Subject: Drive module for our leased wafer robots

Hello,

We lease refurbished 200 mm wafer tools to chip plants. Each has a frog-leg transfer robot, turned from the air side through the wall of a fixed vertical tube. We need a new upper drive module: an electric unit that hangs in the tube's top and turns the magnetic follower ring outside it. We would take 400 a year. The tools run day and night, and whoever is on shift swaps the modules.

These things are fixed. The tube's bore is 146.6 mm H8. Its top edge seats a rim of up to 149.5 mm, and 1.7 mm below that seat are two notches for 3 mm pins, 165 degrees apart. The follower has sixteen evenly spaced magnet units, 21 mm high, with all norths facing the same way round; their mid-height is 61.9 mm below the seat. The lower module begins 87 mm below the seat. From 5 mm above the seat upward, there is room 110 mm in diameter, with a bay above one notch for our plug and cable, and the module may end 180 mm above the seat. Our harness has one 16-way circular plug, shell size 17. The cabinet supplies 24 V and houses the motor driver.

The ring must give 5.4 N m rated and 8 N m peak, turn at 100 degrees per second, endlessly both ways, and move in steps no coarser than 0.02 degrees. The payload is one 53 g wafer; the arm hangs on the vacuum side.

After a power cut the module must find its home position, and lost steps must be noticed. A blocked arm must stall the drive before the magnets slip past each other. We won't grease between overhauls, and nothing may drip on the lower module.

One person lifts it out, so 5 kg at most. Our price aim is 1,900 euros a module, with any tooling paid off in the first year.

Regards

**Design reasoning**

**What the tube and the arm ask for**

The arm's weight and its 53 g wafer hang on the vacuum side. The module therefore carries torque, its own weight and the side pull of its magnets. The worst case is a blocked arm at 8 N m. The tube takes the reaction at the alignment pins: 8 N m / 73.3 mm = 109 N if one pin takes it all.

**Eight newton metres under a 180 mm ceiling**

A direct drive has no gear to wear. A five-phase stepper of 60 mm frame, 59.5 mm long, holds 0.83 N m. The 110 mm circle allows a frame of about 75 mm under covers. With torque growing as width squared times length, 8 N m needs 8 / 0.83 x 59.5 / 1.56 = 368 mm. Even the 267 mm from the lower module to the ceiling are too short for that, so the motor is geared.

A full step is 0.72 degrees. At 30 to 1 the ring would move 0.024 degrees, too coarse; at 50 to 1 it moves 0.0144. A planetary gearhead needs two stages for that and has several arc minutes of backlash, while 0.02 degrees is 1.2 arc minutes. I take a strain wave set of size 14, ratio 50, rated at 5.4 N m. At 100 degrees per second the motor turns at 833 rpm.

**A current set by the magnets**

I estimate that the magnets slip at 9.6 N m. At its full 1.4 A the motor would give far more, so the driver is set to 0.34 A: 0.83 x 0.34 / 1.4 x 50 x 0.8 = 8.06 N m with the gear at its best, warm and slow. At working speed the gear loses more, and I expect about 5.9 N m. Raising the current until 8 N m is there at speed would give 8.06 x 8 / 5.9 = 10.9 N m at stall, and the magnets would slip first. The stall limit wins. Copper loss also falls to (0.34 / 1.4)² = 6 % of its rated value, which suits a closed box.

**A ring half a millimetre from the wall**

Sixteen units match the follower. Each is a 21 x 16 x 7 mm magnet between two soft iron pole plates, bonded into a slot of an aluminium carrier. The plates stand on the slot's floor, which sets their tips' radius. The outermost corners turn on a 145.7 mm circle, 0.46 mm from the tube.

That gap decides how the ring is carried. On the gear's output shaft, the magnets' mid-plane would overhang the nearer bearing by 28.5 mm. With 20 mm between bearings, side pull would load that bearing (28.5 + 20) / 20 = 2.4 times over. Instead the ring has its own sealed four-point bearing, 50 x 66 x 8 mm, 0.5 mm from the magnets' mid-plane. It sits on a boss of the cup mount, and the same cup fits the tube, so few fits lie between tube and magnets.

**Two axes, one plate without play**

Ring and gear shaft now have separate axes. A sliding Oldham coupling would join them, but 0.02 mm of play at 30 mm radius is already 0.04 degrees. I use a 1.5 mm plate of hard 301 stainless with two crossed pairs of leaves, each 1.5 mm wide and 30 mm long. The inner pair lies 19.75 mm from the axis, so peak torque puts 8 N m / 39.5 mm = 203 N along each leaf, or 90 MPa. Bending at the leaves' ends adds to this; I estimate 290 MPa in all, to be tested. An offset of 0.1 mm costs about 7 N.

A slit steel hub joins plate and shaft, with a key in reserve. Its M5 screw at 7 kN holds about 15 N m at a friction of 0.1. Hub and shaft end 13.5 mm ahead of the magnets, which leaves 1.1 mm before the lower module's room.

**Gear in line, grease kept in**

The gear set allows its seats 0.015 mm of error. One 6061 housing holds both shaft bearings and the fixed gear ring, bored in one set-up. The fixed ring stands partly in the housing and partly in the motor adapter, so it centres the motor too. A 6002 bearing locates the shaft; a 6902 runs under a 60 N wave spring, against 18 N of gear thrust.

In service the shaft points down. A lip seal at the housing's nose, an O-ring on each face of the adapter and the motor's sealed bearings close the grease in.

**Home and lost steps**

A flag on the ring passes a slotted optical switch that reaches through a window in the cup's floor. The flag's slots allow adjustment; the switch's bracket is located by a dowel and two shoulders, so the bracket comes back to the same place; the switch's own screw holes leave it 0.2 mm of play either way. A 1,000-line encoder on the motor's rear shaft shows a stall or lost steps.

**Twelve wires to one plug**

Motor, encoder and home switch take five, four and three of the sixteen contacts. No cable crosses to the ring, so it can turn endlessly. The encoder's leads turn in a raised side cover. A small board under the wire cover is to square the home signal for the long harness; its circuit is not drawn here. Encoder and home switch need 5 V at 60 + 25 = 85 mA, while the brief names only 24 V. If the cabinet has no 5 V, it needs a small converter.

**Making 400 a year**

The cup is turned from 6061 billet. A casting die at, say, 20,000 euros would add 50 euros to each of the first year's cups, and the seats would still need turning. In steel the cup would weigh 2.1 kg instead of 0.7, and the module 5.4 kg. Carrier, housing and adapter are 6061 too. Covers are 1.2 mm 5052 sheet, laser-cut, all but the closing plate folded, and powder coated; retainers and clamp rings are laser-cut 304. Only the pole plate earns a tool: 32 in each module make 12,800 a year, so it is pressed and sintered. One shape serves both poles.

**Assembly and service**

The magnet units are bonded first and checked with a pole tester, because a magnet fits either way round. Gear, motor and encoder go together on the housing, then the cup, the home switch and the ring. The coupling's pinch screw is tightened last, so that the leaves lie flat. The box slides on from the rear, and its end wall laps the side walls, which bear the push when the module is pressed home. A small lug sits on the ring's free face. To swap a module, one pulls one plug and lifts; the pins let the new one seat one way only.

**Check against the brief**

- Tube, notches, follower position and harness plug: met. The cup is 146.6 mm h7 and its rim 149 mm of 149.5; the pins sit 1.7 mm below the seat, 165 degrees apart, and the magnets' mid-height 61.9 mm below it; the receptacle is a 16-way size 17.
- Depth below the seat: met, 85.9 mm of 87.
- Height above the seat: met, 158.6 mm of 180.
- Diameter above the seat: met, 93 mm of 110.
- Mass: met by estimate, 4.0 kg of 5. When lifting, the magnets' hold on the follower comes on top; that force is to be tested.
- Step: met, 0.0144 degrees.
- Endless turning: met.
- Wafer payload: met; none of it rests on the module.
- Supply: met for the motor, whose driver runs on 24 V. The 5 V for encoder and home switch is open until the cabinet is known to have it or gets a converter.
- Rated 5.4 N m at 100 degrees per second on 24 V: to be tested; I expect 5.9.
- Peak 8 N m: missed at working speed. It is there only at stall with a warm gear. Before release, larger magnet units in a carrier recut for them, tried on the follower, must slip only above 10.9 N m, so that the driver can be set to 0.34 x 8 / 5.9 = 0.46 A; they will pull harder on the ring bearing and when the module is lifted. The model still has the present magnet units and carrier. A stronger grade alone, N52 for N42, falls short: by remanence, 9.6 x 1.43 / 1.28 = 10.7 N m.
- Stall before slip: to be tested; 8.06 against an estimated 9.6 N m. That is at rest; for an arm blocked at speed, the rotor's momentum through the gear must be worked out too.
- Finding home: met for the ring, by switch and flag. After a swap the follower can catch a whole magnet pitch off, 22.5 degrees, so the arm's place must then be checked.
- Lost steps: met for the motor. If the magnets do slip, neither encoder nor switch sees it, since both are on the air side. That is this layout's main weakness, and it stays open: either a sensor on the follower's side must be added, or the buyer must say whether the tool itself can check the arm's place.
- No greasing, no drips: to be tested over an overhaul interval.
- Running day and night: life not shown. With the buyer's duty cycle and overhaul interval, it must be worked out for gear, bearings, seal and the coupling's leaves.
- Volume: met; the processes suit 400 a year.
- Price: not costed, so 1,900 euros is open. Bought units, made parts, assembly and a 400th of the pole plate's tool must be priced and summed before release.

The magnet units are bonded in, so a damaged one means a new ring.

design.py (build123d, millimetres) builds the pieces and their assembly, and ends with product, the parts list, where each made piece names the folder of its shop programs. Its other words: bodies: what moves as one, the first standing still; joins: how the copies of a body hold; joints: a tree, each at 0 in the pose drawn; couples: gears, screws, belts and cables; cables: drawn only; order: each copy with the way it comes from, and how far; show: about six seconds of the product at work; stands: false if it is held, hung or bolted down; mounted: what a wall, door or bench holds; part_of: the larger machine; yearly: how many are made in a year; spec: the ratings, loads, sizes and flows of such a product; drives: what moves each axis; tools: tool points with their payload; unit: two parts of one bought reducer or screw; tolerances: datums, sizes and fits that matter, by piece. Part 1 of 3:

FILE: design.py
"""Upper drive module of a frog-leg wafer robot: a geared five-phase stepper that turns a magnet ring."""
import functools
import math

from build123d import *


# The module's own frame: z runs along the axis from the magnets' free end to the rear,
# the receptacle looks to -x, the wire cover to +x and the side cover to -y.

# ---- Fasteners and fits
PITCH = {2: 0.4, 2.5: 0.45, 3: 0.5, 4: 0.7, 5: 0.8}
CLEAR = {2: 2.4, 2.5: 2.9, 3: 3.4, 4: 4.5, 5: 5.5}
TAP_DEPTH = {2.5: 6, 3: 7, 4: 7}
DRILL_POINT = 140
SINK_D = 6.8  # seat of an ISO 10642 M3 head
WASHER_D, WASHER_T = 6, 0.5  # captive on each M2.5 cover screw
CLINCH_HOLE = 4.2
FOLDED_CLEAR = 3.4  # for an M2.5 screw in a hole that lies beyond a bend
PIN_D, PIN_HOLE = 3, 2.98
PIN_L = 8
LEAD_IN = 0.5
SHORT_LEAD_IN = 0.3
PILOT_PLAY = 0.04  # comes off the gear housing's nose
CORD, GROOVE_W, GROOVE_DEPTH = 1.5, 2, 1.15  # O-rings in face grooves, squeezed by 23 %
PLUG_GRIP = 0.02
CLAMP_GAP = 0.3  # a race stands this much proud of its seat; the clamp rings' screws are drawn to 0.25 N m only

# ---- Magnet units: all north poles look the same way round the ring
UNITS = 16
UNIT_PITCH = 360 / UNITS
UNIT_L = 21
TIP_R = 72.5
ROOT_R = 53.5  # the slot's floor, on which the pole plates stand: it sets the tips' radius
MAGNET_T = 7
MAGNET_H = 16
POLE_T = 3
TIP_T = 3.5
TIP_H = 3
TIP_BREAK = 0.5
LEDGE_H, LEDGE_W, LEDGE_DRAFT = 1, 0.8, 0.1  # the magnet stands on a ledge of each plate
FOOT_RIB, FOOT_OUT = (2, 3.9), 1  # a rib on the plate lies under the carrier's shoulder
FOOT_LAND = 0.3  # its slope ends in a flat, which spares the punch a feather edge
UNDERCUT_D, UNDERCUT_AT = 6, (56.2, 5.1)
BOND = 0.05  # epoxy between magnet and plate
SLOT_PLAY = 0.2  # a side, filled with epoxy; the thickest unit takes 0.17 of it
SLOT_LEAD_IN = 0.4

# ---- Carrier and retainers
CARRIER_D = 128
CARRIER_L = 21.2
RETAINER_D = 120
RETAINER_BORE = 100
RING_T = 3  # retainers and clamp rings
SPIGOT_D = 99.6
SPIGOT_H = 1.5
RETAINER_PCD = 111
FRONT_SCREWS = 8
LUG_ANGLE = 195.5
LUG_T = 3
LUG_H = 6.3
LUG_IN = 50.5
LUG_FOOT_W = 17
LUG_FOOT_T = 1.5
LUG_FOOT_OUT = 57.5
LUG_HOLES = [(54, -5.2), (54, 5.2)]

# ---- Ring bearing and its clamp rings
RACE_BORE, RACE_D, RACE_W = 50, 66, 8
RACE_AT = 7
INNER_SHOULDER_D = 54.5
OUTER_SHOULDER_D = 61.5
RECESS_D = 94
OUTER_CLAMP_D = 93.4
INNER_CLAMP_BORE = 28
CLAMP_SCREWS = 6
OUTER_PCD = 74
INNER_PCD = 43

# ---- Coupling plate
# Gear shaft and ring each run in their own bearings. Two pairs of leaves, crossed like an Oldham coupling, join them without play:
# an offset of 0.1 costs under 10 N, and the leaves carry the peak torque along their length.
COUPLING_T = 1.5
COUPLING_SEAT_D, COUPLING_PLAY = 94, 0.2
COUPLING_RELIEF_D, COUPLING_RELIEF_Z = 79, 3  # the carrier stands clear of what flexes
COUPLING_PCD = 86
PAD_W, FRAME_W = 34, 8  # the hub's pad, and the floating frame between the two pairs of leaves
LEAF_W, LEAF_L, LEAF_GAP = 1.5, 30, 2
PAD_CORNER, FRAME_CORNER = 3, 14

# ---- Output hub: z = 0 is the face that the coupling plate lies on
HUB_D, HUB_L = 36, 13.5
HUB_T = 3.5
HUB_SPIGOT_D = 19
HUB_FLATS = 19
HUB_HOLES = [(x, y) for x in (-7, 0, 7) for y in (-13, 13)]
CROSS_SLIT = 1
HUB_SLIT = 3
PINCH_D = 5  # class 12.9, drawn to 8 N m on a degreased shaft: 7 kN, which holds 15 N m at a friction of 0.1
PINCH_X = -10.2
PINCH_Z = -9
SHAFT_END_D = 12
KEY_W, KEY_L = 4, 12  # DIN 6885 A
KEY_DEPTH, HUB_KEY_DEPTH = 2.5, 1.8
KEY_AT = -6

# ---- Cup mount: its origin is the front of its floor
CUP_AT = 28.4
CUP_D = 146.6  # slides in the hub tube
CUP_L = 45.6
CUP_BORE = 131
CUP_NOSE_D = 135
TAPER_L = 6.6
LIP_D = 149
LIP_T = 1.6
FLOOR_T = 7.6
FLOOR_FILLET = 2
PILOT_D = 32
POCKET_W = 28
POCKET_END = 39
POCKET_R = 6.5
POCKET_FLOOR = 71
CUP_PIN_Z = 42.3
CUP_PIN_TIP = 75
CUP_PIN_ANGLES = (180, 15)  # the far pin is off the line, so that the module seats one way only
DRIVER_WAY = 8  # in the far wall, for the sensor bracket's screw
WINDOW_X = (28.5, 47.5)  # way for the home switch
WINDOW_W = 20
WINDOW_R = 4.5
MOUNT_SQUARE = 50
MOUNT_TAP_DEPTH = 10
MOUNT_BORE_D, MOUNT_BORE_H = 8, 4.4
DOWEL_XY = (-25, 16)
DOWEL_DEPTH = 5
DOWEL_WAY = 3.2

RATIO = 50
RATED_TORQUE, PEAK_TORQUE = 5.4, 8  # N m at the ring
GEAR_EFFICIENCY = 0.8  # at its best: warm, slow and under full load
SPLINE_D, SPLINE_W, SPLINE_PCD, SPLINE_SCREWS = 50, 6, 44, 8
FLEX_L, FLEX_BOSS_D, FLEX_BOSS_T, FLEX_PILOT = 23.3, 23, 2.4, 11
FLEX_BORE, FLEX_WALL, FLEX_TEETH_D = 34.7, 0.45, 36.2
FLEX_PCD, FLEX_SCREWS = 17, 6
FLEX_TO_SPLINE = 17.7  # the middle of the set's 17.5 to 17.9
GEAR_RUNOUT = 0.015  # what the set allows its seats
FLEX_CLAMP_D, FLEX_CLAMP_BORE, FLEX_CLAMP_T, FLEX_CLAMP_R = 24.5, 8, 2.5, 1  # its flat ends inside the boss, clear of the diaphragm
WAVE_HUB_D, WAVE_W = 18, 6.3
WAVE_FRONT, WAVE_REAR, WAVE_SET_Z = -6.1, 11.5, 9
WAVE_SLEEVE_D, WAVE_FLOAT = 12, 0.3  # the cam floats on its hub
OLDHAM_D, OLDHAM_T, DOG_W, DOG_H = 20, 4, 3, 1.2
WAVE_SPACER_D, WAVE_SPACER_L = 11, 4  # the hub stops on it, and it on the motor's bearing; the set screws stand wholly on the shaft's flats

# ---- Gear housing, shaft and adapter
HOUSING_AT = CUP_AT + FLOOR_T
HOUSING_W = 60.6
HOUSING_L = 60
HOUSING_CORNER = 3
EASED_FROM, EASED_BY = -12, 0.5  # two sides fall away toward the box cover's bends
NOSE_L = 12
NOSE_BORE = 23
SEAL_D, SEAL_W, LIP_GRIP = 26, 7, 0.2  # DIN 3760 for a shaft of 14
SUPPORT_BORE, SUPPORT_D, SUPPORT_W = 15, 32, 9  # bearing 6002, which locates the shaft
SUPPORT_Z = 18.5
STEADY_D, STEADY_W = 28, 7  # bearing 6902, whose outer ring slides under the wave spring
STEADY_LAND_D, STEADY_BALL_D, STEADY_BALL_PLAY = 19.2, 3.5, 0.02
SPACER_D, SPACER_L = 19, 12
STEADY_Z = SUPPORT_Z - SPACER_L - STEADY_W
SPRING_BORE, SPRING_T, SPRING_FITTED, SPRING_FREE = 23.4, 0.4, 2, 3.3  # 60 N as fitted, against 18 N of thrust from the gear
SPRING_PRESS = 0.2  # it is drawn this far into the bearing that it loads
SPRING_Z = STEADY_Z - SPRING_FITTED
BORE_CLIP_D, BORE_CLIP_T = 33.7, 1.2  # DIN 472 for a bore of 32
SHAFT_CLIP_D, SHAFT_CLIP_T = 14.3, 1  # DIN 471 for a shaft of 15
CLIP_PLAY = 0.1
BORE_GROOVE_Z = SUPPORT_Z + SUPPORT_W - CLIP_PLAY  # the spring holds bearing and circlip against the groove's rear wall
CAVITY_D, CAVITY_Z = 38.5, 31.5
SPLINE_Z = 56.7  # the circular spline stands half in the housing and half in the adapter, and centres the one on the other
SPLINE_AT = HOUSING_AT + SPLINE_Z
FLEX_AT = SPLINE_AT - FLEX_TO_SPLINE
SUPPORT_AT = HOUSING_AT + SUPPORT_Z
STEADY_AT = HOUSING_AT + STEADY_Z
SHAFT_AT = -HUB_L
SHAFT_END_L, SHAFT_CONE_L = 17, 3
SHAFT_NECK_D = 14
SHAFT_RELIEF_D = 14.9  # between the two seats
SHAFT_SHOULDER_D, SHAFT_SHOULDER_L = 19, 2
SHAFT_FLANGE_D = 24
SHAFT_PILOT_L, SHAFT_STUB_L = 2.2, 2.4
SHAFT_CENTRE_D = 3
SHAFT_PLAY = 0.02
STUB_PLAY = 0.1
SEAT_D = SUPPORT_BORE + 0.01  # tight in the bearings
FLEX_TAP_DEPTH = 6.5
ADAPTER_AT = HOUSING_AT + HOUSING_L
ADAPTER_T = 11
ADAPTER_RECESS = 6.5
ADAPTER_HOLES = [(x, y) for x in (-26, 26) for y in (-17, 17)]
ADAPTER_BORE_D, ADAPTER_BORE_H = 6, 4.5
HOUSING_O_RING, MOTOR_O_RING = 53, 40  # their bores

# ---- Motor of 60 mm frame and its encoder
MOTOR_AT = ADAPTER_AT + ADAPTER_T
MOTOR_TORQUE, MOTOR_AMPS = 0.83, 1.4  # N m holding, at this current a phase
DRIVER_AMPS = round(MOTOR_AMPS * PEAK_TORQUE / (MOTOR_TORQUE * RATIO * GEAR_EFFICIENCY), 2)
MOTOR_W, MOTOR_L = 60, 59.5
MOTOR_PILOT_D, MOTOR_PILOT_L = 36, 1.5
MOTOR_FLANGE_T = 5
MOTOR_SHAFT_D, MOTOR_SHAFT_L, MOTOR_TAIL_L, MOTOR_FLAT = 8, 24, 12, 3.5
STACK_Z, STACK_L = 13, 32
ROTOR_D, YOKE_BORE, POLES, POLE_W = 32, 47, 10, 4
TIE_SQUARE = 38
MOTOR_BEARING_D, MOTOR_BEARING_W, MOTOR_BEARING_Z = 22, 7, (0.5, 51)
LEAD_RING_Z, LEAD_RING_T = 50.2, 0.8
MOTOR_SOCKET, MOTOR_SOCKET_Y = (15, 5.8, 11), 19.5  # it stands on the lead ring and looks to the rear
MOTOR_PLUG, MOTOR_PLUG_IN, MOTOR_PLUG_KEY, MOTOR_PLUG_PITCH = (13, 3.8, 10), 6, (2, 0.6), 2.5
ENCODER_AT = MOTOR_AT + MOTOR_L
ENCODER_W, ENCODER_H, ENCODER_REACH = 30, 16, 23
ENCODER_EARS, ENCODER_EAR_T = 46, 2
ENCODER_PLUG = (13, 9.5, 3.4)
ENCODER_PLUG_IN, ENCODER_PLUG_Z = 3, 11.5

# ---- Covers
SHEET = 1.2
BEND_R = 1.2
BEND_OUT = BEND_R + SHEET
RELIEF = BEND_OUT + 0.5  # at each folded corner
SEAM = 0.4
BOX_W = HOUSING_W + 2 * SHEET  # its depth is the same
BOX_WALL_H = BOX_W - SHEET - SEAM  # the closing plate seats on the gear housing, clear of the walls
BOX_AT = 48
BOX_END = 231
BOX_L = BOX_END - BOX_AT
BOX_SCREW_Z, BOX_SCREW_X = 80, (-8, 8)
SIDE_AT, SIDE_END = 144, 224.6
SIDE_W = 39
SIDE_H = 11.5
SIDE_SCREW_Z, SIDE_SCREW_Y = (174, 222), -24.5
SIDE_TABS = [(168, 180), (216, 228)]
SIDE_TAB_TOP = -19.5
SIDE_STOP_L, SIDE_STOP_H = 21, 12.4  # under a hand's push the legs come to rest on the motor
PLATE_CHAMFER = 1.5
PLATE_NOTCH_W, PLATE_NOTCH_L = 42, 2.3
HAT_H = 11
HAT_W = 37
HAT_AT, HAT_END = 86.2, 215
HAT_NOTCH = (167, 180)
CHANNEL_W = 20.4
CHANNEL_AT, CHANNEL_END = 54.6, 85
CHANNEL_TAB_AT = 71.7
CHANNEL_TAB_W = 61.4
HAT_SCREW_Y = 26.5
HAT_FRONT_Z, HAT_REAR_Z = (78, 92), 209.5
GROMMET_Z, GROMMET_HOLE = 185, 12  # the sensor board's plug passes through it
GROMMET_BORE, GROMMET_D, GROMMET_LIP = 8.5, 14, 1.2
CLIP_Z, CLIP_SIZE, CLIP_WAY = 70, (8, 10, 3.6), 2.2
LABEL_Z, LABEL_SIZE = 187, (7.6, 14.6, 0.1)

# ---- Receptacle, CPC 17-16 with square flange
PLUG_Z = 208
PLUG_SQUARE = 28.6
PLUG_CUTOUT = 31.4
PLUG_FLANGE_W, PLUG_FLANGE_T = 36.4, 2.4
PLUG_COLLAR_D, PLUG_THREAD_D, PLUG_ROOT_D, PLUG_MOUTH_D = 30.8, 27.2, 25.6, 22.8
PLUG_H, PLUG_FLOOR = 13.2, 2
INSERT_D, INSERT_L, INSERT_BOSS_D = 4, 5.4, 7  # threaded inserts in the flange
INSERT_HEAD_D, INSERT_HEAD_T = 5.5, 0.6
PLUG_BARREL_D, PLUG_BARREL_L = 23.8, 16.5
WAY_D, WAY_ROW, WAY_STEP = 3, 3.2, 3.9
CONTACT_D, CONTACT_TIP = 1.6, 7.7
WAIST_D, WAIST_Z = 2.2, (-7, -4)  # where a contact locks in its way
MOTOR_WAYS = [(0, 0), (1, 0.5), (-1, 0.5), (0, 1), (-1, 1.5)]  # row, place in the row
ENCODER_WAYS = [(1, -1.5), (0, -1), (1, -0.5), (2, 0)]
HOME_WAYS = [(0, 2), (1, 1.5), (2, 1)]
EMPTY_WAYS = [(-1, -0.5), (-1, -1.5), (-2, 0), (-2, 1)]

BRACKET_T = 2
BRACKET_W = 28
BRACKET_AT, BRACKET_END = 24, 52.6
BRACKET_SHOULDER = HOUSING_AT  # both shoulders butt on the cup's floor, and the slot fits a dowel: it can neither swivel nor shift
BRACKET_TONGUE_W = 16
BRACKET_SCREW_Z = 45.7
BRACKET_SLOT, BRACKET_SLOT_W = (38.5, 46.7), PIN_D + 0.03
BRACKET_PIN_Z, BRACKET_PIN_H = 41, 1.5
FORK_AT = 21.5
FORK_H, FORK_W, FORK_L = 12.4, 6.4, 9
FORK_SLOT, FORK_DEPTH = 3.2, 6
FORK_TAB_T, FORK_TAB_L, FORK_TAB_W = 2.5, 5.5, 14
FORK_HOLE_Z, FORK_HOLE_Y = 33.3, (-4.2, 4.2)
FLAG_R = HOUSING_W / 2 + BRACKET_T + FORK_H / 2
FLAG_AT = RACE_AT + RACE_W + RING_T
FLAG_T = 0.8
FLAG_W, FLAG_H = 6, 8.3
FLAG_FOOT = (40.3, 46)
FLAG_FOOT_W = 18.4
FLAG_HOLES = [(43.2, -5), (43.2, 5)]
FLAG_SLOT_L = 4.4

# ---- Sensor board
BOARD_Z = 119
BOARD_L, BOARD_W, BOARD_T = 48, 28, 1.6
BOARD_HOLES = [(x, y) for x in (-19.5, 19.5) for y in (-10, 10)]
BOARD_HOLE_D = 2.7
STANDOFF_L = 4
BOARD_X = HOUSING_W / 2 + STANDOFF_L
SOCKET_L, SOCKET_H, SOCKET_PITCH = 4, 4.2, 1.25  # JST GH
SOCKET_MOUTH = BOARD_L / 2 - 1
BOARD_PLUG_L, BOARD_PLUG_IN, BOARD_PLUG_H = 5.7, 3, 2.8

BASE = (Align.CENTER, Align.CENTER, Align.MIN)
TOP = (Align.CENTER, Align.CENTER, Align.MAX)


# ---------------------------------------------------------------- helpers
def circle_of(count, pcd, start=0.0):
    """Points evenly spaced on a pitch circle."""
    turns = [math.radians(start + 360 * k / count) for k in range(count)]
    return [(pcd / 2 * math.cos(a), pcd / 2 * math.sin(a)) for a in turns]


def square_of(side):
    return [(x * side / 2, y * side / 2) for x in (-1, 1) for y in (-1, 1)]


def turned_by(points, angle):
    c, s = math.cos(math.radians(angle)), math.sin(math.radians(angle))
    return [(x * c - y * s, x * s + y * c) for x, y in points]


def on_face(points, z, way=1):
    """Places on the face at z, which looks to +z (way 1) or to -z (way -1)."""
    return [Location((x, y, z), (0 if way > 0 else 180, 0, 0)) for x, y in points]


def facing(x, y, z, normal):
    """A place on one of the box's long faces: its x runs to the rear, its z along the normal."""
    return Location(Plane((x, y, z), x_dir=(0, 0, 1), z_dir=normal))


def chamfered(corners):
    """An outline from corners (u, v) and (u, v, chamfer)."""
    points = []
    for k, (u, v, *size) in enumerate(corners):
        if not size:
            points.append((u, v))
            continue
        for other in (corners[k - 1], corners[(k + 1) % len(corners)]):
            share = size[0] / math.dist((u, v), other[:2])
            points.append((u + (other[0] - u) * share, v + (other[1] - v) * share))
    return points


def half_section(corners):
    """The sketch of a round piece, from corners (radius, z) and (radius, z, chamfer)."""
    with BuildSketch(Plane.XZ) as section:
        with BuildLine():
            Polyline(chamfered(corners), close=True)
        make_face()
    return section.sketch


def fold(plane, middle, thickness=SHEET, radius=BEND_R):
    """The sketch of a bent sheet, from the corners of its middle line."""
    with BuildSketch(plane) as section:
        with BuildLine():
            FilletPolyline(middle, radius=radius + thickness / 2)
        trace(line_width=thickness)
    return section.sketch


def block(xs, ys, zs):
    """A box between two values on each axis."""
    low = [min(v) for v in (xs, ys, zs)]
    return Solid.make_box(*(abs(v[1] - v[0]) for v in (xs, ys, zs)), Plane(low))


def drill_depth(d, depth):
    """How deep the full diameter of a tap drill goes."""
    return depth + 3 * PITCH[d]


def point_length(d):
    return d / 2 / math.tan(math.radians(DRILL_POINT / 2))


@functools.cache
def tapped(d, depth=None):
    """A blind tapped hole that runs down from z = 0."""
    depth = depth or TAP_DEPTH[d]
    core, deep = d - PITCH[d], drill_depth(d, depth)
    with BuildPart() as hole:
        revolve(half_section([(0, 0), (0, -deep - point_length(core)), (core / 2, -deep), (core / 2, -depth), (d / 2, -depth), (d / 2, 0)]), Axis.Z)
    return hole.part


@functools.cache
def reamed(depth):
    """A blind pin hole that runs down from z = 0."""
    core, deep = PIN_D - 0.2, depth + 0.6
    with BuildPart() as hole:
        revolve(half_section([(0, 0), (0, -deep - point_length(core)), (core / 2, -deep), (core / 2, -depth), (PIN_HOLE / 2, -depth), (PIN_HOLE / 2, 0)]), Axis.Z)
    return hole.part


def o_ring_groove(bore):
    """The radii of a face groove for an O-ring of this bore."""
    return (bore + CORD - GROOVE_W) / 2, (bore + CORD + GROOVE_W) / 2


def groove_ring(bore, face):
    """What that groove takes out of the face at this z."""
    inner, outer = o_ring_groove(bore)
    with BuildPart() as groove:
        revolve(half_section([(inner, face - GROOVE_DEPTH), (outer, face - GROOVE_DEPTH), (outer, face), (inner, face)]), Axis.Z)
    return groove.part


RETAINER_HOLES = circle_of(UNITS, RETAINER_PCD)
FRONT_HOLES = circle_of(FRONT_SCREWS, RETAINER_PCD)
OUTER_HOLES = circle_of(CLAMP_SCREWS, OUTER_PCD, 30)
COUPLING_HOLES = circle_of(CLAMP_SCREWS, COUPLING_PCD)
INNER_HOLES = circle_of(CLAMP_SCREWS, INNER_PCD, 30)
SPLINE_HOLES = circle_of(SPLINE_SCREWS, SPLINE_PCD)
FLEX_HOLES = circle_of(FLEX_SCREWS, FLEX_PCD)
MOUNT_HOLES = square_of(MOUNT_SQUARE)
RECESS_Z = RACE_AT + RACE_W - CLAMP_GAP
BOSS_END = RACE_AT + CLAMP_GAP - CUP_AT
BOSS_SHOULDER = RACE_AT + RACE_W - CUP_AT
SEAT_Z = SUPPORT_AT - SHAFT_AT
FLANGE_Z = FLEX_AT - SHAFT_AT
STEADY_SEAT_Z = STEADY_AT - SHAFT_AT
SHAFT_L = FLANGE_Z + SHAFT_PILOT_L + SHAFT_STUB_L
CENTRE_DEPTH = SHAFT_CENTRE_D / 2 / math.tan(math.radians(30))
SLOT_HALF = MAGNET_T / 2 + BOND + POLE_T + SLOT_PLAY
CUP_PIN_WAYS = [(*turned_by([(1, 0)], angle)[0], 0) for angle in CUP_PIN_ANGLES]

# Places on the gear housing's long faces, from its front face
HOUSING_HAT_HOLES = [(HOUSING_W / 2, y, z - HOUSING_AT) for z in HAT_FRONT_Z for y in (-HAT_SCREW_Y, HAT_SCREW_Y)]
HOUSING_BRACKET_HOLE = (HOUSING_W / 2, 0, BRACKET_SCREW_Z - HOUSING_AT)
HOUSING_BRACKET_PIN = (HOUSING_W / 2, 0, BRACKET_PIN_Z - HOUSING_AT)
HOUSING_BOX_HOLES = [(x, side * HOUSING_W / 2, BOX_SCREW_Z - HOUSING_AT) for side in (-1, 1) for x in BOX_SCREW_X]


# ---------------------------------------------------------------- the ring
def make_magnet_carrier():
    rim, spigot, seat, relief = CARRIER_D / 2, SPIGOT_D / 2, COUPLING_SEAT_D / 2, COUPLING_RELIEF_D / 2
    (u, v), undercut, mouth = UNDERCUT_AT, UNDERCUT_D / 2, CARRIER_L - SLOT_LEAD_IN
    # One slot, with an undercut on each side for the pole plates' ribs and a lead-in all round its rear mouth
    with BuildPart() as slot:
        add(block((u, rim + 1), (-SLOT_HALF, SLOT_HALF), (0, CARRIER_L)))
        add(block((ROOT_R, u), (-v, v), (0, CARRIER_L)))
        for z, grow in ((mouth, 0), (CARRIER_L, SLOT_LEAD_IN)):
            with BuildSketch(Plane.XY.offset(z)):
                with Locations((rim + 1, 0)):
                    Rectangle(rim + 1 - u, 2 * (SLOT_HALF + grow), align=(Align.MAX, Align.CENTER))
        loft()
        extrude(half_section([(ROOT_R, mouth), (ROOT_R, CARRIER_L), (ROOT_R - SLOT_LEAD_IN, CARRIER_L)]), v, both=True)
        with Locations((u, -v), (u, v)):
            Cylinder(undercut, CARRIER_L, align=BASE)
            with Locations((0, 0, mouth)):
                Cone(undercut, undercut + SLOT_LEAD_IN, SLOT_LEAD_IN, align=BASE)
    with BuildPart() as carrier:
        revolve(half_section([
            (seat, -SPIGOT_H, LEAD_IN), (spigot, -SPIGOT_H, LEAD_IN), (spigot, 0), (rim, 0, LEAD_IN),
            (rim, CARRIER_L, LEAD_IN), (spigot, CARRIER_L), (spigot, CARRIER_L + SPIGOT_H, LEAD_IN),
            (RECESS_D / 2, CARRIER_L + SPIGOT_H, LEAD_IN), (RECESS_D / 2, RECESS_Z), (RACE_D / 2, RECESS_Z, LEAD_IN),
            (RACE_D / 2, RACE_AT), (OUTER_SHOULDER_D / 2, RACE_AT), (OUTER_SHOULDER_D / 2, COUPLING_RELIEF_Z),
            (relief, COUPLING_RELIEF_Z), (relief, COUPLING_T), (seat, COUPLING_T)]), Axis.Z)
        with PolarLocations(0, UNITS, UNIT_PITCH / 2):
            add(slot.part, mode=Mode.SUBTRACT)
        with Locations(on_face(RETAINER_HOLES, CARRIER_L) + on_face(OUTER_HOLES, RECESS_Z)
                       + on_face(FRONT_HOLES, 0, -1) + on_face(COUPLING_HOLES, COUPLING_T, -1)):
            add(tapped(3), mode=Mode.SUBTRACT)
    return carrier.part


def make_pole_plate():
    """x is radial from the slot's floor, y runs from the magnet outward. Turned over, it serves the other pole."""
    height, neck = TIP_R - ROOT_R, TIP_R - ROOT_R - TIP_H
    (rib_from, rib_to), rib = FOOT_RIB, POLE_T + FOOT_OUT
    land = rib - (rib_from - FOOT_LAND)
    with BuildPart() as plate:
        with BuildSketch():
            Polygon((0, -LEDGE_W), (LEDGE_H - LEDGE_DRAFT, -LEDGE_W), (LEDGE_H, 0), (height, 0), (height, TIP_T), (neck, TIP_T),
                    (neck - (TIP_T - POLE_T), POLE_T), (rib_to + FOOT_OUT, POLE_T), (rib_to, rib), (rib_from, rib),
                    (FOOT_LAND, land), (0, land), align=None)
        extrude(amount=UNIT_L / 2, both=True)
        chamfer(plate.edges().filter_by(Axis.Y).group_by(Axis.X)[-1], TIP_BREAK)
    return plate.part


def make_magnet():
    with BuildPart() as magnet:
        Box(MAGNET_H, MAGNET_T, UNIT_L, align=(Align.MIN, Align.CENTER, Align.CENTER))
        chamfer(magnet.edges().group_by(Axis.X)[-1].filter_by(Axis.Y), 0.3)
    return magnet.part


def make_rear_retainer():
    with BuildPart() as ring:
        with BuildSketch():
            Circle(RETAINER_D / 2)
            Circle(RETAINER_BORE / 2, mode=Mode.SUBTRACT)
            with Locations(RETAINER_HOLES):
                Circle(CLEAR[3] / 2, mode=Mode.SUBTRACT)
        extrude(amount=RING_T)
    return ring.part


def make_front_retainer():
    """z = 0 is the outer face."""
    with BuildPart() as ring:
        with BuildSketch():
            Circle(RETAINER_D / 2)
            Circle(RETAINER_BORE / 2, mode=Mode.SUBTRACT)
        extrude(amount=RING_T)
        with Locations(on_face(FRONT_HOLES, 0, -1)):
            CounterSinkHole(CLEAR[3] / 2, SINK_D / 2, counter_sink_angle=90)
        with Locations(turned_by(LUG_HOLES, LUG_ANGLE)):
            Hole(2.5 / 2)
    return ring.part


LUG_L = RETAINER_D / 2 - LUG_IN
LUG_OUTLINE = [(0, -LUG_FOOT_W / 2), (LUG_FOOT_OUT - LUG_IN, -LUG_FOOT_W / 2), (LUG_L, -LUG_T / 2),
               (LUG_L, LUG_T / 2), (LUG_FOOT_OUT - LUG_IN, LUG_FOOT_W / 2), (0, LUG_FOOT_W / 2)]


def make_face_lug():
    with BuildPart() as lug:
        with BuildSketch():
            Polygon(LUG_OUTLINE, align=None)
        extrude(amount=LUG_FOOT_T)
        Box(LUG_L, LUG_T, LUG_H, align=(Align.MIN, Align.CENTER, Align.MIN))
        with Locations([(r - LUG_IN, y) for r, y in LUG_HOLES]):
            Hole(CLEAR[2.5] / 2)
    return lug.part


def make_outer_clamp_ring():
    with BuildPart() as ring:
        with BuildSketch():
            Circle(OUTER_CLAMP_D / 2)
            Circle(OUTER_SHOULDER_D / 2, mode=Mode.SUBTRACT)
            with Locations(OUTER_HOLES):
                Circle(CLEAR[3] / 2, mode=Mode.SUBTRACT)
        extrude(amount=RING_T)
        with Locations(FLAG_HOLES):
            Hole(2.5 / 2)
    return ring.part


def make_inner_clamp_ring():
    """z = 0 is the outer face."""
    with BuildPart() as ring:
        with BuildSketch():
            Circle(INNER_SHOULDER_D / 2)
            Circle(INNER_CLAMP_BORE / 2, mode=Mode.SUBTRACT)
        extrude(amount=RING_T)
        with Locations(on_face(INNER_HOLES, 0, -1)):
            CounterSinkHole(CLEAR[3] / 2, SINK_D / 2, counter_sink_angle=90)
    return ring.part


def make_home_flag():
    """x = 0 is the middle of the vane."""
    inner, outer = (r - FLAG_R for r in FLAG_FOOT)
    with BuildPart() as flag:
        extrude(fold(Plane.XZ, [(0, FLAG_H), (0, FLAG_T / 2), (inner, FLAG_T / 2)], FLAG_T, FLAG_T), FLAG_W / 2, both=True)
        with BuildSketch() as foot:
            with Locations((inner, 0)):
                Rectangle(outer - inner, FLAG_FOOT_W, align=(Align.MIN, Align.CENTER))
            chamfer(foot.vertices().group_by(Axis.X)[-1], 1)
            with Locations([(r - FLAG_R, y) for r, y in FLAG_HOLES]):
                SlotOverall(FLAG_SLOT_L, CLEAR[2.5], rotation=90, mode=Mode.SUBTRACT)
        extrude(amount=FLAG_T)
    return flag.part


def coupling_outline():
    """Each cut runs along the inside of one leaf, round two corners, and along the outside of the leaf opposite."""
    pad = (PAD_W + LEAF_GAP) / 2
    over_leaf = LEAF_GAP + LEAF_W
    frame = pad + LEAF_GAP + FRAME_W
    inner = [(pad - LEAF_L, pad), (pad, pad), (pad, -pad - over_leaf), (-pad, -pad - over_leaf)]
    outer = [(frame, LEAF_L / 2), (frame, -frame - over_leaf), (-frame - over_leaf, -frame - over_leaf), (-frame - over_leaf, LEAF_L / 2)]
    with BuildSketch() as outline:
        Circle((COUPLING_SEAT_D - COUPLING_PLAY) / 2)
        Circle((HUB_SPIGOT_D + COUPLING_PLAY) / 2, mode=Mode.SUBTRACT)
        for corners, radius in ((inner, PAD_CORNER), (outer, FRAME_CORNER)):
            for angle in (0, 180):
                with BuildLine(mode=Mode.PRIVATE) as middle:
                    FilletPolyline(turned_by(corners, angle), radius=radius)
                SlotArc(middle.wire(), LEAF_GAP, mode=Mode.SUBTRACT)
        with Locations(HUB_HOLES + COUPLING_HOLES):
            Circle(CLEAR[3] / 2, mode=Mode.SUBTRACT)
    return outline.sketch


def make_coupling_plate():
    with BuildPart() as plate:
        extrude(coupling_outline(), COUPLING_T)
    return plate.part


def make_output_hub():
    """A slit clamp on the shaft: the half toward -x is cut free of the flange."""
    bore, boss, spigot = SHAFT_END_D / 2, HUB_D / 2, HUB_SPIGOT_D / 2
    with BuildPart() as hub:
        revolve(half_section([
            (bore, -HUB_L, LEAD_IN), (boss, -HUB_L, LEAD_IN), (boss, 0, LEAD_IN), (spigot, 0), (spigot, COUPLING_T, LEAD_IN),
            (bore, COUPLING_T, LEAD_IN)]), Axis.Z)
        for side in (-1, 1):
            add(block((-boss, boss), (side * HUB_FLATS / 2, side * boss), (-HUB_L, -HUB_T)), mode=Mode.SUBTRACT)
        add(block((-boss, 0), (-boss, boss), (-HUB_T - CROSS_SLIT, -HUB_T)), mode=Mode.SUBTRACT)
        add(block((-boss, 0), (-HUB_SLIT / 2, HUB_SLIT / 2), (-HUB_L, -HUB_T)), mode=Mode.SUBTRACT)
        add(block((0, bore + HUB_KEY_DEPTH), (-KEY_W / 2, KEY_W / 2), (-HUB_L, COUPLING_T)), mode=Mode.SUBTRACT)
        with Locations(Location((PINCH_X, 0, PINCH_Z), (-90, 0, 0))):
            Cylinder(CLEAR[PINCH_D] / 2, boss, align=BASE, mode=Mode.SUBTRACT)
            Cylinder(PINCH_D / 2, boss, align=TOP, mode=Mode.SUBTRACT)
        with Locations(HUB_HOLES):
            Hole(3 / 2)
    return hub.part


def make_output_shaft():
    """z = 0 is the front end."""
    end, neck, seat, relief = (SHAFT_END_D - SHAFT_PLAY) / 2, SHAFT_NECK_D / 2, SEAT_D / 2, SHAFT_RELIEF_D / 2
    pilot, stub = FLEX_PILOT / 2, (FLEX_CLAMP_BORE - STUB_PLAY) / 2
    groove, shoulder, pilot_end = STEADY_SEAT_Z - SHAFT_CLIP_T - CLIP_PLAY, SEAT_Z + SUPPORT_W, FLANGE_Z + SHAFT_PILOT_L
    with BuildPart() as shaft:
        revolve(half_section([
            (0, CENTRE_DEPTH), (SHAFT_CENTRE_D / 2, 0), (end, 0, LEAD_IN), (end, SHAFT_END_L),
            (neck, SHAFT_END_L + SHAFT_CONE_L), (neck, groove - 3), (seat, groove - 2), (seat, groove), (SHAFT_CLIP_D / 2, groove),
            (SHAFT_CLIP_D / 2, STEADY_SEAT_Z), (seat, STEADY_SEAT_Z), (seat, STEADY_SEAT_Z + STEADY_W), (relief, STEADY_SEAT_Z + STEADY_W),
            (relief, SEAT_Z - 1), (seat, SEAT_Z), (seat, shoulder), (SHAFT_SHOULDER_D / 2, shoulder),
            (SHAFT_SHOULDER_D / 2, shoulder + SHAFT_SHOULDER_L), (SHAFT_FLANGE_D / 2, shoulder + SHAFT_SHOULDER_L, LEAD_IN),
            (SHAFT_FLANGE_D / 2, FLANGE_Z), (pilot, FLANGE_Z), (pilot, pilot_end, SHORT_LEAD_IN), (stub, pilot_end),
            (stub, SHAFT_L, LEAD_IN), (SHAFT_CENTRE_D / 2, SHAFT_L), (0, SHAFT_L - CENTRE_DEPTH)]), Axis.Z)
        with BuildSketch(Plane((SHAFT_END_D / 2 - KEY_DEPTH, 0, KEY_AT - SHAFT_AT), x_dir=(0, 0, 1), z_dir=(1, 0, 0))):
            SlotOverall(KEY_L, KEY_W)
        extrude(amount=KEY_W, mode=Mode.SUBTRACT)
        with Locations(on_face(FLEX_HOLES, FLANGE_Z)):
            add(tapped(4, FLEX_TAP_DEPTH), mode=Mode.SUBTRACT)
    return shaft.part


def make_flexspline_clamp():
    """It takes the screws' heads. Both edges are round, so it goes in either way up."""
    with BuildPart() as clamp:
        Cylinder(FLEX_CLAMP_D / 2, FLEX_CLAMP_T, align=BASE)
        fillet(clamp.edges().filter_by(GeomType.CIRCLE), FLEX_CLAMP_R)
        Hole(FLEX_CLAMP_BORE / 2)
        with Locations(FLEX_HOLES):
            Hole(CLEAR[4] / 2)
    return clamp.part


# ---------------------------------------------------------------- mount and gear case
def make_cup_mount():
    wall, lip = CUP_D / 2, CUP_L - LIP_T
    with BuildPart() as cup:
        revolve(half_section([
            (PILOT_D / 2, BOSS_END, LEAD_IN), (RACE_BORE / 2, BOSS_END, LEAD_IN), (RACE_BORE / 2, BOSS_SHOULDER),
            (INNER_SHOULDER_D / 2, BOSS_SHOULDER), (INNER_SHOULDER_D / 2, 0), (CUP_NOSE_D / 2, 0), (wall, TAPER_L),
            (wall, lip), (LIP_D / 2, lip), (LIP_D / 2, CUP_L, 0.3), (CUP_BORE / 2, CUP_L, LEAD_IN),
            (CUP_BORE / 2, FLOOR_T), (PILOT_D / 2, FLOOR_T, LEAD_IN)]), Axis.Z)
        floor = cup.edges().filter_by(GeomType.CIRCLE).filter_by_position(Axis.Z, FLOOR_T - 0.01, FLOOR_T + 0.01)
        fillet(floor.sort_by(SortBy.RADIUS)[-1], FLOOR_FILLET)
        # Flat pocket in the wall, open toward the ring
        with BuildSketch(Plane((-POCKET_FLOOR, 0, 0), x_dir=(0, 0, 1), z_dir=(-1, 0, 0))) as pocket:
            Rectangle(POCKET_END, POCKET_W, align=(Align.MIN, Align.CENTER))
            fillet(pocket.vertices().group_by(Axis.X)[-1], POCKET_R)
        extrude(amount=wall, mode=Mode.SUBTRACT)
        # Alignment pins under the lip
        with Locations([facing(wall * way[0], wall * way[1], CUP_PIN_Z, way) for way in CUP_PIN_WAYS]):
            Hole(PIN_HOLE / 2, wall - CUP_BORE / 2 + 1)
        with Locations(facing(wall, 0, BRACKET_SCREW_Z - CUP_AT, (1, 0, 0))):
            Hole(DRIVER_WAY / 2, wall - CUP_BORE / 2 + 1)
        with BuildSketch():
            with Locations((sum(WINDOW_X) / 2, 0)):
                RectangleRounded(WINDOW_X[1] - WINDOW_X[0], WINDOW_W, WINDOW_R)
            with Locations(DOWEL_XY):
                Circle(DOWEL_WAY / 2)
        extrude(amount=FLOOR_T, mode=Mode.SUBTRACT)
        with Locations(on_face(MOUNT_HOLES, 0, -1)):
            CounterBoreHole(CLEAR[4] / 2, MOUNT_BORE_D / 2, MOUNT_BORE_H, FLOOR_T)
        with Locations(on_face(INNER_HOLES, BOSS_END, -1)):
            add(tapped(3), mode=Mode.SUBTRACT)
    return cup.part


def make_gear_housing():
    nose, shoulder, groove_end = (PILOT_D - PILOT_PLAY) / 2, SUPPORT_Z - CLIP_PLAY, BORE_GROOVE_Z + BORE_CLIP_T + CLIP_PLAY
    with BuildPart() as housing:
        with BuildSketch():
            RectangleRounded(HOUSING_W, HOUSING_W, HOUSING_CORNER)
            half = HOUSING_W / 2
            for side in (-1, 1):
                Polygon([(EASED_FROM, side * half), (-half, side * half), (-half, side * (half - EASED_BY))][::side], align=None, mode=Mode.SUBTRACT)
        extrude(amount=HOUSING_L)
        revolve(half_section([(0, -NOSE_L), (nose, -NOSE_L, LEAD_IN), (nose, 0), (0, 0)]), Axis.Z)
        # Seats of the seal and both bearings, circlip groove, room for the flexspline and seat of the circular spline
        revolve(half_section([
            (0, -NOSE_L), (SEAL_D / 2, -NOSE_L), (SEAL_D / 2, SEAL_W - NOSE_L), (NOSE_BORE / 2, SEAL_W - NOSE_L), (NOSE_BORE / 2, SPRING_Z),
            (STEADY_D / 2, SPRING_Z), (STEADY_D / 2, shoulder, LEAD_IN), (SUPPORT_D / 2, shoulder), (SUPPORT_D / 2, BORE_GROOVE_Z),
            (BORE_CLIP_D / 2, BORE_GROOVE_Z), (BORE_CLIP_D / 2, groove_end), (SUPPORT_D / 2, groove_end), (SUPPORT_D / 2, CAVITY_Z, LEAD_IN),
            (CAVITY_D / 2, CAVITY_Z), (CAVITY_D / 2, SPLINE_Z), (SPLINE_D / 2, SPLINE_Z), (SPLINE_D / 2, HOUSING_L - SHORT_LEAD_IN),
            (SPLINE_D / 2 + SHORT_LEAD_IN, HOUSING_L), (0, HOUSING_L)]), Axis.Z, mode=Mode.SUBTRACT)
        with Locations(on_face([(0, 0)], -NOSE_L, -1)):
            Cone(SEAL_D / 2, SEAL_D / 2 + LEAD_IN, LEAD_IN, align=TOP, mode=Mode.SUBTRACT)
        add(groove_ring(HOUSING_O_RING, HOUSING_L), mode=Mode.SUBTRACT)
        with Locations(on_face(SPLINE_HOLES, SPLINE_Z) + on_face(ADAPTER_HOLES, HOUSING_L)):
            add(tapped(3), mode=Mode.SUBTRACT)
        with Locations(on_face(MOUNT_HOLES, 0, -1)):
            add(tapped(4, MOUNT_TAP_DEPTH), mode=Mode.SUBTRACT)
        with Locations(on_face([DOWEL_XY], 0, -1)):
            add(reamed(DOWEL_DEPTH), mode=Mode.SUBTRACT)
        with Locations(facing(*HOUSING_BRACKET_PIN, (1, 0, 0))):
            add(reamed(PIN_L - BRACKET_PIN_H), mode=Mode.SUBTRACT)
        with Locations([facing(*at, (1, 0, 0)) for at in (*HOUSING_HAT_HOLES, HOUSING_BRACKET_HOLE)]
                       + [facing(*at, (0, at[1], 0)) for at in HOUSING_BOX_HOLES]):
            add(tapped(2.5), mode=Mode.SUBTRACT)
    return housing.part


def make_motor_adapter():
    """It is centred by the circular spline's rim, and its floor keeps the grease at the teeth."""
    seat, pilot = SPLINE_D / 2, MOTOR_PILOT_D / 2
    with BuildPart() as adapter:
        with BuildSketch():
            RectangleRounded(MOTOR_W, MOTOR_W, HOUSING_CORNER)
        extrude(amount=ADAPTER_T)
        revolve(half_section([
            (0, 0), (seat + SHORT_LEAD_IN, 0), (seat, SHORT_LEAD_IN), (seat, ADAPTER_RECESS), (pilot, ADAPTER_RECESS),
            (pilot, ADAPTER_T - SHORT_LEAD_IN), (pilot + SHORT_LEAD_IN, ADAPTER_T), (0, ADAPTER_T)]), Axis.Z, mode=Mode.SUBTRACT)
        add(groove_ring(MOTOR_O_RING, ADAPTER_T), mode=Mode.SUBTRACT)
        with Locations(on_face(ADAPTER_HOLES, ADAPTER_T)):
            CounterBoreHole(CLEAR[3] / 2, ADAPTER_BORE_D / 2, ADAPTER_BORE_H)
        with Locations(MOUNT_HOLES):
            Hole(4 / 2)
    return adapter.part


# ---------------------------------------------------------------- covers
# Each folded cover lies on its web: x runs to the rear from its front edge, and its walls rise to +z.
def rear_wall(length, web_width, width, height):
    """A wall bent up at the end of a web, with a relief beside each side wall's bend."""
    with BuildPart() as wall:
        extrude(fold(Plane.XZ, [(length - RELIEF, SHEET / 2), (length - SHEET / 2, SHEET / 2), (length - SHEET / 2, height)]), web_width / 2 - RELIEF, both=True)
        add(block((length - SHEET, length), (-width / 2, width / 2), (RELIEF, height)))
    return wall.part


def web_end(length, width):
    """What a web gives up to its rear wall."""
    return block((length - RELIEF, length), (-width / 2, width / 2), (0, RELIEF))


SIDE_L = SIDE_END - SIDE_AT
SIDE_WINDOW_W = SIDE_W + 2 * (BEND_R + 0.1)
SIDE_RISE = SIDE_H + SHEET  # the side cover's flanges lie inside the box's wall
SIDE_TOP = SIDE_H + BOX_W / 2 + SIDE_TAB_TOP
SIDE_HOLE_H = SIDE_H + BOX_W / 2 + SIDE_SCREW_Y
HAT_L = HAT_END - CHANNEL_AT
PLUG_HOLES = [(PLUG_Z + z, y) for z, y in square_of(PLUG_SQUARE)]


def make_box_cover():
    mid, top = (BOX_W - SHEET) / 2, BOX_WALL_H
    with BuildPart() as cover:
        extrude(fold(Plane.YZ, [(-mid, top), (-mid, SHEET / 2), (mid, SHEET / 2), (mid, top)]), BOX_L - SHEET - SEAM, dir=(1, 0, 0))
        add(web_end(BOX_L, BOX_W), mode=Mode.SUBTRACT)
        # The end wall laps both side walls, which bear it when the module is pressed home
        add(rear_wall(BOX_L, BOX_W, BOX_W, top))
        # Window for the side cover
        add(block((SIDE_AT - SEAM - BOX_AT, SIDE_END + SEAM - BOX_AT), (mid - SHEET, mid + SHEET),
                  ((BOX_W - SIDE_WINDOW_W) / 2, (BOX_W + SIDE_WINDOW_W) / 2)), mode=Mode.SUBTRACT)
        with BuildSketch():
            with Locations((PLUG_Z - BOX_AT, 0)):
                Circle(PLUG_CUTOUT / 2)
            with Locations([(z - BOX_AT, y) for z, y in PLUG_HOLES] + [(z - BOX_AT, -SIDE_SCREW_Y) for z in SIDE_SCREW_Z]):
                Circle(CLEAR[2.5] / 2)
        extrude(amount=SHEET, mode=Mode.SUBTRACT)
        with Locations([Location((BOX_SCREW_Z - BOX_AT, 0, BOX_W / 2 + x), (90, 0, 0)) for x in BOX_SCREW_X]):
            Cylinder(FOLDED_CLEAR / 2, BOX_W + 2, mode=Mode.SUBTRACT)
    return cover.part


def make_side_cover():
    """Open at its front end. Its flanges and tabs lie inside the box."""
    leg, tab, flange = (SIDE_W - SHEET) / 2, (HOUSING_W - SHEET) / 2, SIDE_RISE + SHEET / 2
    half = [(tab, SIDE_TOP), (tab, flange), (leg, flange), (leg, SHEET / 2)]
    (first, gap_from), (gap_to, last) = ([z - SIDE_AT for z in span] for span in SIDE_TABS)
    with BuildPart() as cover:
        extrude(fold(Plane.YZ, half + [(-y, z) for y, z in half[::-1]]), last, dir=(1, 0, 0))
        add(block((SIDE_L, last), (-SIDE_W / 2 - BEND_R, SIDE_W / 2 + BEND_R), (0, SIDE_TOP)), mode=Mode.SUBTRACT)
        add(block((0, first), (-BOX_W, BOX_W), (SIDE_RISE - BEND_R, SIDE_TOP)), mode=Mode.SUBTRACT)
        for side in (-1, 1):
            add(block((gap_from, gap_to), (side * (HOUSING_W / 2 - BEND_OUT), side * BOX_W), (0, SIDE_TOP)), mode=Mode.SUBTRACT)
            add(block((0, SIDE_STOP_L), (side * (SIDE_W / 2 - SHEET), side * SIDE_W / 2), (BEND_OUT, SIDE_STOP_H)))
        add(web_end(SIDE_L, SIDE_W), mode=Mode.SUBTRACT)
        add(rear_wall(SIDE_L, SIDE_W, SIDE_W - 2 * (SHEET + SEAM), SIDE_RISE))
        with Locations([Location((z - SIDE_AT, 0, SIDE_HOLE_H), (90, 0, 0)) for z in SIDE_SCREW_Z]):
            Cylinder(CLINCH_HOLE / 2, BOX_W, mode=Mode.SUBTRACT)
    return cover.part


def make_wire_cover():
    """A wide hat over the sensor board that runs on as a narrow channel."""
    def hat(width, span):
        half = [(span / 2, HAT_H - SHEET / 2), ((width - SHEET) / 2, HAT_H - SHEET / 2), ((width - SHEET) / 2, SHEET / 2)]
        return half + [(-y, z) for y, z in half[::-1]]

    channel_l, hat_from = CHANNEL_END - CHANNEL_AT, HAT_AT - CHANNEL_AT
    with BuildPart() as cover:
        extrude(fold(Plane.YZ, hat(CHANNEL_W, CHANNEL_TAB_W)), channel_l, dir=(1, 0, 0))
        extrude(fold(Plane.YZ.offset(hat_from), hat(HAT_W, BOX_W)), HAT_L - hat_from, dir=(1, 0, 0))
        add(block((channel_l, hat_from), (RELIEF - CHANNEL_W / 2, CHANNEL_W / 2 - RELIEF), (0, SHEET)))
        add(block((0, CHANNEL_TAB_AT - CHANNEL_AT), (-BOX_W, BOX_W), (HAT_H - BEND_OUT, HAT_H)), mode=Mode.SUBTRACT)
        add(block([z - CHANNEL_AT for z in HAT_NOTCH], (-BOX_W, 0), (HAT_H - BEND_OUT, HAT_H)), mode=Mode.SUBTRACT)
        add(web_end(HAT_L, HAT_W), mode=Mode.SUBTRACT)
        add(rear_wall(HAT_L, HAT_W, HAT_W - 2 * (SHEET + SEAM), HAT_H - SEAM))
        with Locations([(z - CHANNEL_AT, y) for z in (*HAT_FRONT_Z, HAT_REAR_Z) for y in (-HAT_SCREW_Y, HAT_SCREW_Y)]):
            Hole(FOLDED_CLEAR / 2)
    return cover.part


PLATE_HALF = [(BRACKET_END + 2 * SEAM - BOX_AT, BRACKET_W / 2 + 2 * SEAM), (PLATE_NOTCH_L, BRACKET_W / 2 + 2 * SEAM),
              (PLATE_NOTCH_L, PLATE_NOTCH_W / 2), (0, PLATE_NOTCH_W / 2), (0, BOX_W / 2), (BOX_L, BOX_W / 2, PLATE_CHAMFER)]
PLATE_OUTLINE = chamfered([(x, -y, *size) for x, y, *size in PLATE_HALF] + PLATE_HALF[::-1])

PLATE_NUTS = [(HAT_REAR_Z, y) for y in (-HAT_SCREW_Y, HAT_SCREW_Y)]
PLATE_STANDOFFS = [(BOARD_Z + z, y) for z, y in BOARD_HOLES]
PLATE_SCREWS = [(z, y) for z in HAT_FRONT_Z for y in (-HAT_SCREW_Y, HAT_SCREW_Y)] + [(z, SIDE_SCREW_Y) for z in SIDE_SCREW_Z]
PLATE_HOLES = [(CLEAR[2.5], PLATE_SCREWS), (CLINCH_HOLE, PLATE_NUTS + PLATE_STANDOFFS), (GROMMET_HOLE, [(GROMMET_Z, 0)])]


def make_closing_plate():
    with BuildPart() as plate:
        with BuildSketch():
            Polygon(PLATE_OUTLINE, align=None)
            for d, places in PLATE_HOLES:
                with Locations([(z - BOX_AT, y) for z, y in places]):
                    Circle(d / 2, mode=Mode.SUBTRACT)
        extrude(amount=SHEET)
    return plate.part


BRACKET_HALF = [(0, BRACKET_TONGUE_W / 2, 1), (BRACKET_SHOULDER - BRACKET_AT, BRACKET_TONGUE_W / 2),
                (BRACKET_SHOULDER - BRACKET_AT, BRACKET_W / 2), (BRACKET_END - BRACKET_AT, BRACKET_W / 2)]
BRACKET_OUTLINE = chamfered([(x, -y, *size) for x, y, *size in BRACKET_HALF] + BRACKET_HALF[::-1])


def make_sensor_bracket():
    with BuildPart() as bracket:
        with BuildSketch():
            Polygon(BRACKET_OUTLINE, align=None)
            with Locations((sum(BRACKET_SLOT) / 2 - BRACKET_AT, 0)):
                SlotCenterToCenter(BRACKET_SLOT[1] - BRACKET_SLOT[0], BRACKET_SLOT_W, mode=Mode.SUBTRACT)
        extrude(amount=BRACKET_T)
        with Locations([(FORK_HOLE_Z - BRACKET_AT, y) for y in FORK_HOLE_Y]):
            Hole(2 / 2)
    return bracket.part


def make_sensor_board():
    with BuildPart() as board:
        with BuildSketch():
            Rectangle(BOARD_L, BOARD_W)
            with Locations(BOARD_HOLES):
                Circle(BOARD_HOLE_D / 2, mode=Mode.SUBTRACT)
        extrude(amount=BOARD_T)
    return board.part


# ---------------------------------------------------------------- bought units
def make_ring(bore, outside, width, edge=0.0):
    """A bearing ring, washer or other plain ring that stands on z = 0."""
    size = (edge,) if edge else ()
    with BuildPart() as ring:
        revolve(half_section([(bore / 2, 0, *size), (outside / 2, 0, *size), (outside / 2, width, *size), (bore / 2, width, *size)]), Axis.Z)
    return ring.part


def ball_row(play=0.0):
    """The front bearing's balls, which hand the spring's force to the shaft. They are drawn as one ring."""
    with BuildPart() as row:
        with Locations((0, 0, STEADY_W / 2)):
            Torus((SUPPORT_BORE + STEADY_D) / 4, (STEADY_BALL_D + play) / 2)
    return row.part


def make_front_bearing_inner_ring():
    with BuildPart() as ring:
        add(make_ring(SUPPORT_BORE, STEADY_LAND_D, STEADY_W, 0.3))
        add(ball_row())
    return ring.part


def make_front_bearing_outer_ring():
    with BuildPart() as ring:
        add(make_ring(STEADY_LAND_D + 0.2, STEADY_D, STEADY_W, 0.3))
        add(ball_row(STEADY_BALL_PLAY), mode=Mode.SUBTRACT)
    return ring.part


def make_circlip(bore, outside, thickness, gap):
    with BuildPart() as clip:
        add(make_ring(bore, outside, thickness))
        add(block((0, outside), (-gap / 2, gap / 2), (0, thickness)), mode=Mode.SUBTRACT)
    return clip.part


def make_wave_spring():
    """Three waves of flat wire, with a gap."""
    outer, rise, steps = STEADY_D / 2 - 0.1, SPRING_FITTED + SPRING_PRESS - SPRING_T, 36
    with BuildPart() as spring:
        for k in range(1, steps):
            turn = 2 * math.pi * k / steps
            height = rise * (1 + math.sin(3 * turn)) / 2
            with BuildSketch(Plane((0, 0, height), x_dir=(math.cos(turn), math.sin(turn), 0), z_dir=(math.sin(turn), -math.cos(turn), 0))):
                with Locations((outer, 0)):
                    Rectangle(outer - SPRING_BORE / 2, SPRING_T, align=(Align.MAX, Align.MIN))
        loft()
    return spring.part


def make_shaft_seal():
    """Its lip looks to +z, toward the grease."""
    lip, rim = SHAFT_NECK_D / 2 - LIP_GRIP, SEAL_D / 2
    with BuildPart() as seal:
        revolve(half_section([(lip + 1, 0), (rim, 0, LEAD_IN), (rim, SEAL_W), (rim - 1.5, SEAL_W), (rim - 1.5, 1.5), (lip + 2, 1.5),
                              (lip + 1.5, 6), (lip + 0.6, 6), (lip, 5.1), (lip, 4.9), (lip + 1, 2.5)]), Axis.Z)
    return seal.part


def make_o_ring(bore):
    with BuildPart() as ring:
        Torus((bore + CORD) / 2, CORD / 2)
    return ring.part


def make_circular_spline():
    with BuildPart() as spline:
        bore = FLEX_TEETH_D / 2 + 0.1
        revolve(half_section([(bore, -2), (19, -2), (19, 0), (SPLINE_D / 2, 0, LEAD_IN), (SPLINE_D / 2, SPLINE_W, 0.3), (bore, SPLINE_W)]), Axis.Z)
        with Locations(SPLINE_HOLES):
            Hole(3.5 / 2)
    return spline.part


def make_flexspline():
    inside, wall = FLEX_BORE / 2, FLEX_BORE / 2 + FLEX_WALL
    teeth = FLEX_L - WAVE_W
    with BuildPart() as flexspline:
        revolve(half_section([
            (FLEX_PILOT / 2, 0, LEAD_IN), (FLEX_BOSS_D / 2, 0), (FLEX_BOSS_D / 2, FLEX_BOSS_T - FLEX_WALL), (wall, FLEX_BOSS_T - FLEX_WALL, LEAD_IN),
            (wall, teeth - 1), (FLEX_TEETH_D / 2, teeth), (FLEX_TEETH_D / 2, FLEX_L), (inside, FLEX_L), (inside, FLEX_BOSS_T, 0.3),
            (FLEX_PILOT / 2, FLEX_BOSS_T)]), Axis.Z)
        with Locations(FLEX_HOLES):
            Hole(CLEAR[4] / 2)
    return flexspline.part


WAVE_AT = FLEX_AT + FLEX_L - WAVE_W
SET_SCREW_WAYS = [(1, 0, 0), (0, 1, 0)]


def dogs(angle, z, play=0.0):
    """A pair of the Oldham coupling's dogs, or their slots, that stands on z."""
    with BuildPart() as pair:
        with BuildSketch(Plane.XY.offset(z)):
            Circle(OLDHAM_D / 2)
            Circle(WAVE_SLEEVE_D / 2 + WAVE_FLOAT, mode=Mode.SUBTRACT)
            Rectangle(2 * OLDHAM_D, DOG_W, rotation=angle, mode=Mode.INTERSECT)
        extrude(amount=DOG_H + play)
    return pair.part


def make_wave_hub():
    """The wave generator's hub. In this and its other parts z = 0 is the front of the cam's bearing."""
    bore, sleeve, collar = MOTOR_SHAFT_D / 2, WAVE_SLEEVE_D / 2, WAVE_HUB_D / 2
    with BuildPart() as hub:
        revolve(half_section([(bore, WAVE_FRONT), (OLDHAM_D / 2, WAVE_FRONT, 0.3), (OLDHAM_D / 2, -OLDHAM_T), (sleeve, -OLDHAM_T), (sleeve, WAVE_W),
                              (collar, WAVE_W), (collar, WAVE_REAR, 0.3), (bore, WAVE_REAR, 0.3)]), Axis.Z)
        add(dogs(0, -OLDHAM_T))
        with Locations([facing(0, 0, WAVE_SET_Z, way) for way in SET_SCREW_WAYS]):
            Cylinder(3 / 2, collar + 1, align=BASE, mode=Mode.SUBTRACT)
    return hub.part


def make_oldham_ring():
    with BuildPart() as ring:
        with Locations((0, 0, -OLDHAM_T)):
            add(make_ring(WAVE_SLEEVE_D + 2 * WAVE_FLOAT, OLDHAM_D, OLDHAM_T))
        add(dogs(0, -OLDHAM_T, 0.1), mode=Mode.SUBTRACT)
        add(dogs(90, -DOG_H - 0.1, 0.1), mode=Mode.SUBTRACT)
    return ring.part


def make_wave_generator():
    """The cam and the thin ball bearing on it. It centres itself in the mesh."""
    bore, rim = WAVE_SLEEVE_D / 2 + WAVE_FLOAT, FLEX_BORE / 2 - 0.1
    with BuildPart() as generator:
        revolve(half_section([(bore, 0), (rim, 0, 0.3), (rim, WAVE_W, 0.3), (bore, WAVE_W)]), Axis.Z)
        with BuildSketch(Plane.XY, Plane.XY.offset(WAVE_W - 1.5)):
            Circle(rim - 1)
            Circle(rim - 4, mode=Mode.SUBTRACT)
        extrude(amount=1.5, mode=Mode.SUBTRACT)
        add(dogs(90, -DOG_H))
    return generator.part


def motor_outline(z):
    """The motor's section: a square with a flute for each mounting screw and holes for the tie screws."""
    with BuildSketch(Plane.XY.offset(z)) as outline:
        Rectangle(MOTOR_W, MOTOR_W)
        with Locations(square_of(MOTOR_W)):
            RectangleRounded(19, 19, 4.5, mode=Mode.SUBTRACT)
        with Locations(square_of(TIE_SQUARE)):
            Circle(3 / 2, mode=Mode.SUBTRACT)
    return outline.sketch


def make_motor_front_cap():
    seat = MOTOR_BEARING_Z[0]
    with BuildPart() as cap:
        with BuildSketch():
            RectangleRounded(MOTOR_W, MOTOR_W, HOUSING_CORNER)
            with Locations(MOUNT_HOLES):
                Circle(CLEAR[4] / 2, mode=Mode.SUBTRACT)
        extrude(amount=MOTOR_FLANGE_T)
        extrude(motor_outline(MOTOR_FLANGE_T), STACK_Z - MOTOR_FLANGE_T)
        Cylinder(MOTOR_PILOT_D / 2, MOTOR_PILOT_L, align=TOP)
        revolve(half_section([(0, -MOTOR_PILOT_L), (9, -MOTOR_PILOT_L), (9, seat), (MOTOR_BEARING_D / 2, seat), (MOTOR_BEARING_D / 2, seat + MOTOR_BEARING_W),
                              (YOKE_BORE / 2, seat + MOTOR_BEARING_W), (YOKE_BORE / 2, STACK_Z), (0, STACK_Z)]), Axis.Z, mode=Mode.SUBTRACT)
    return cap.part
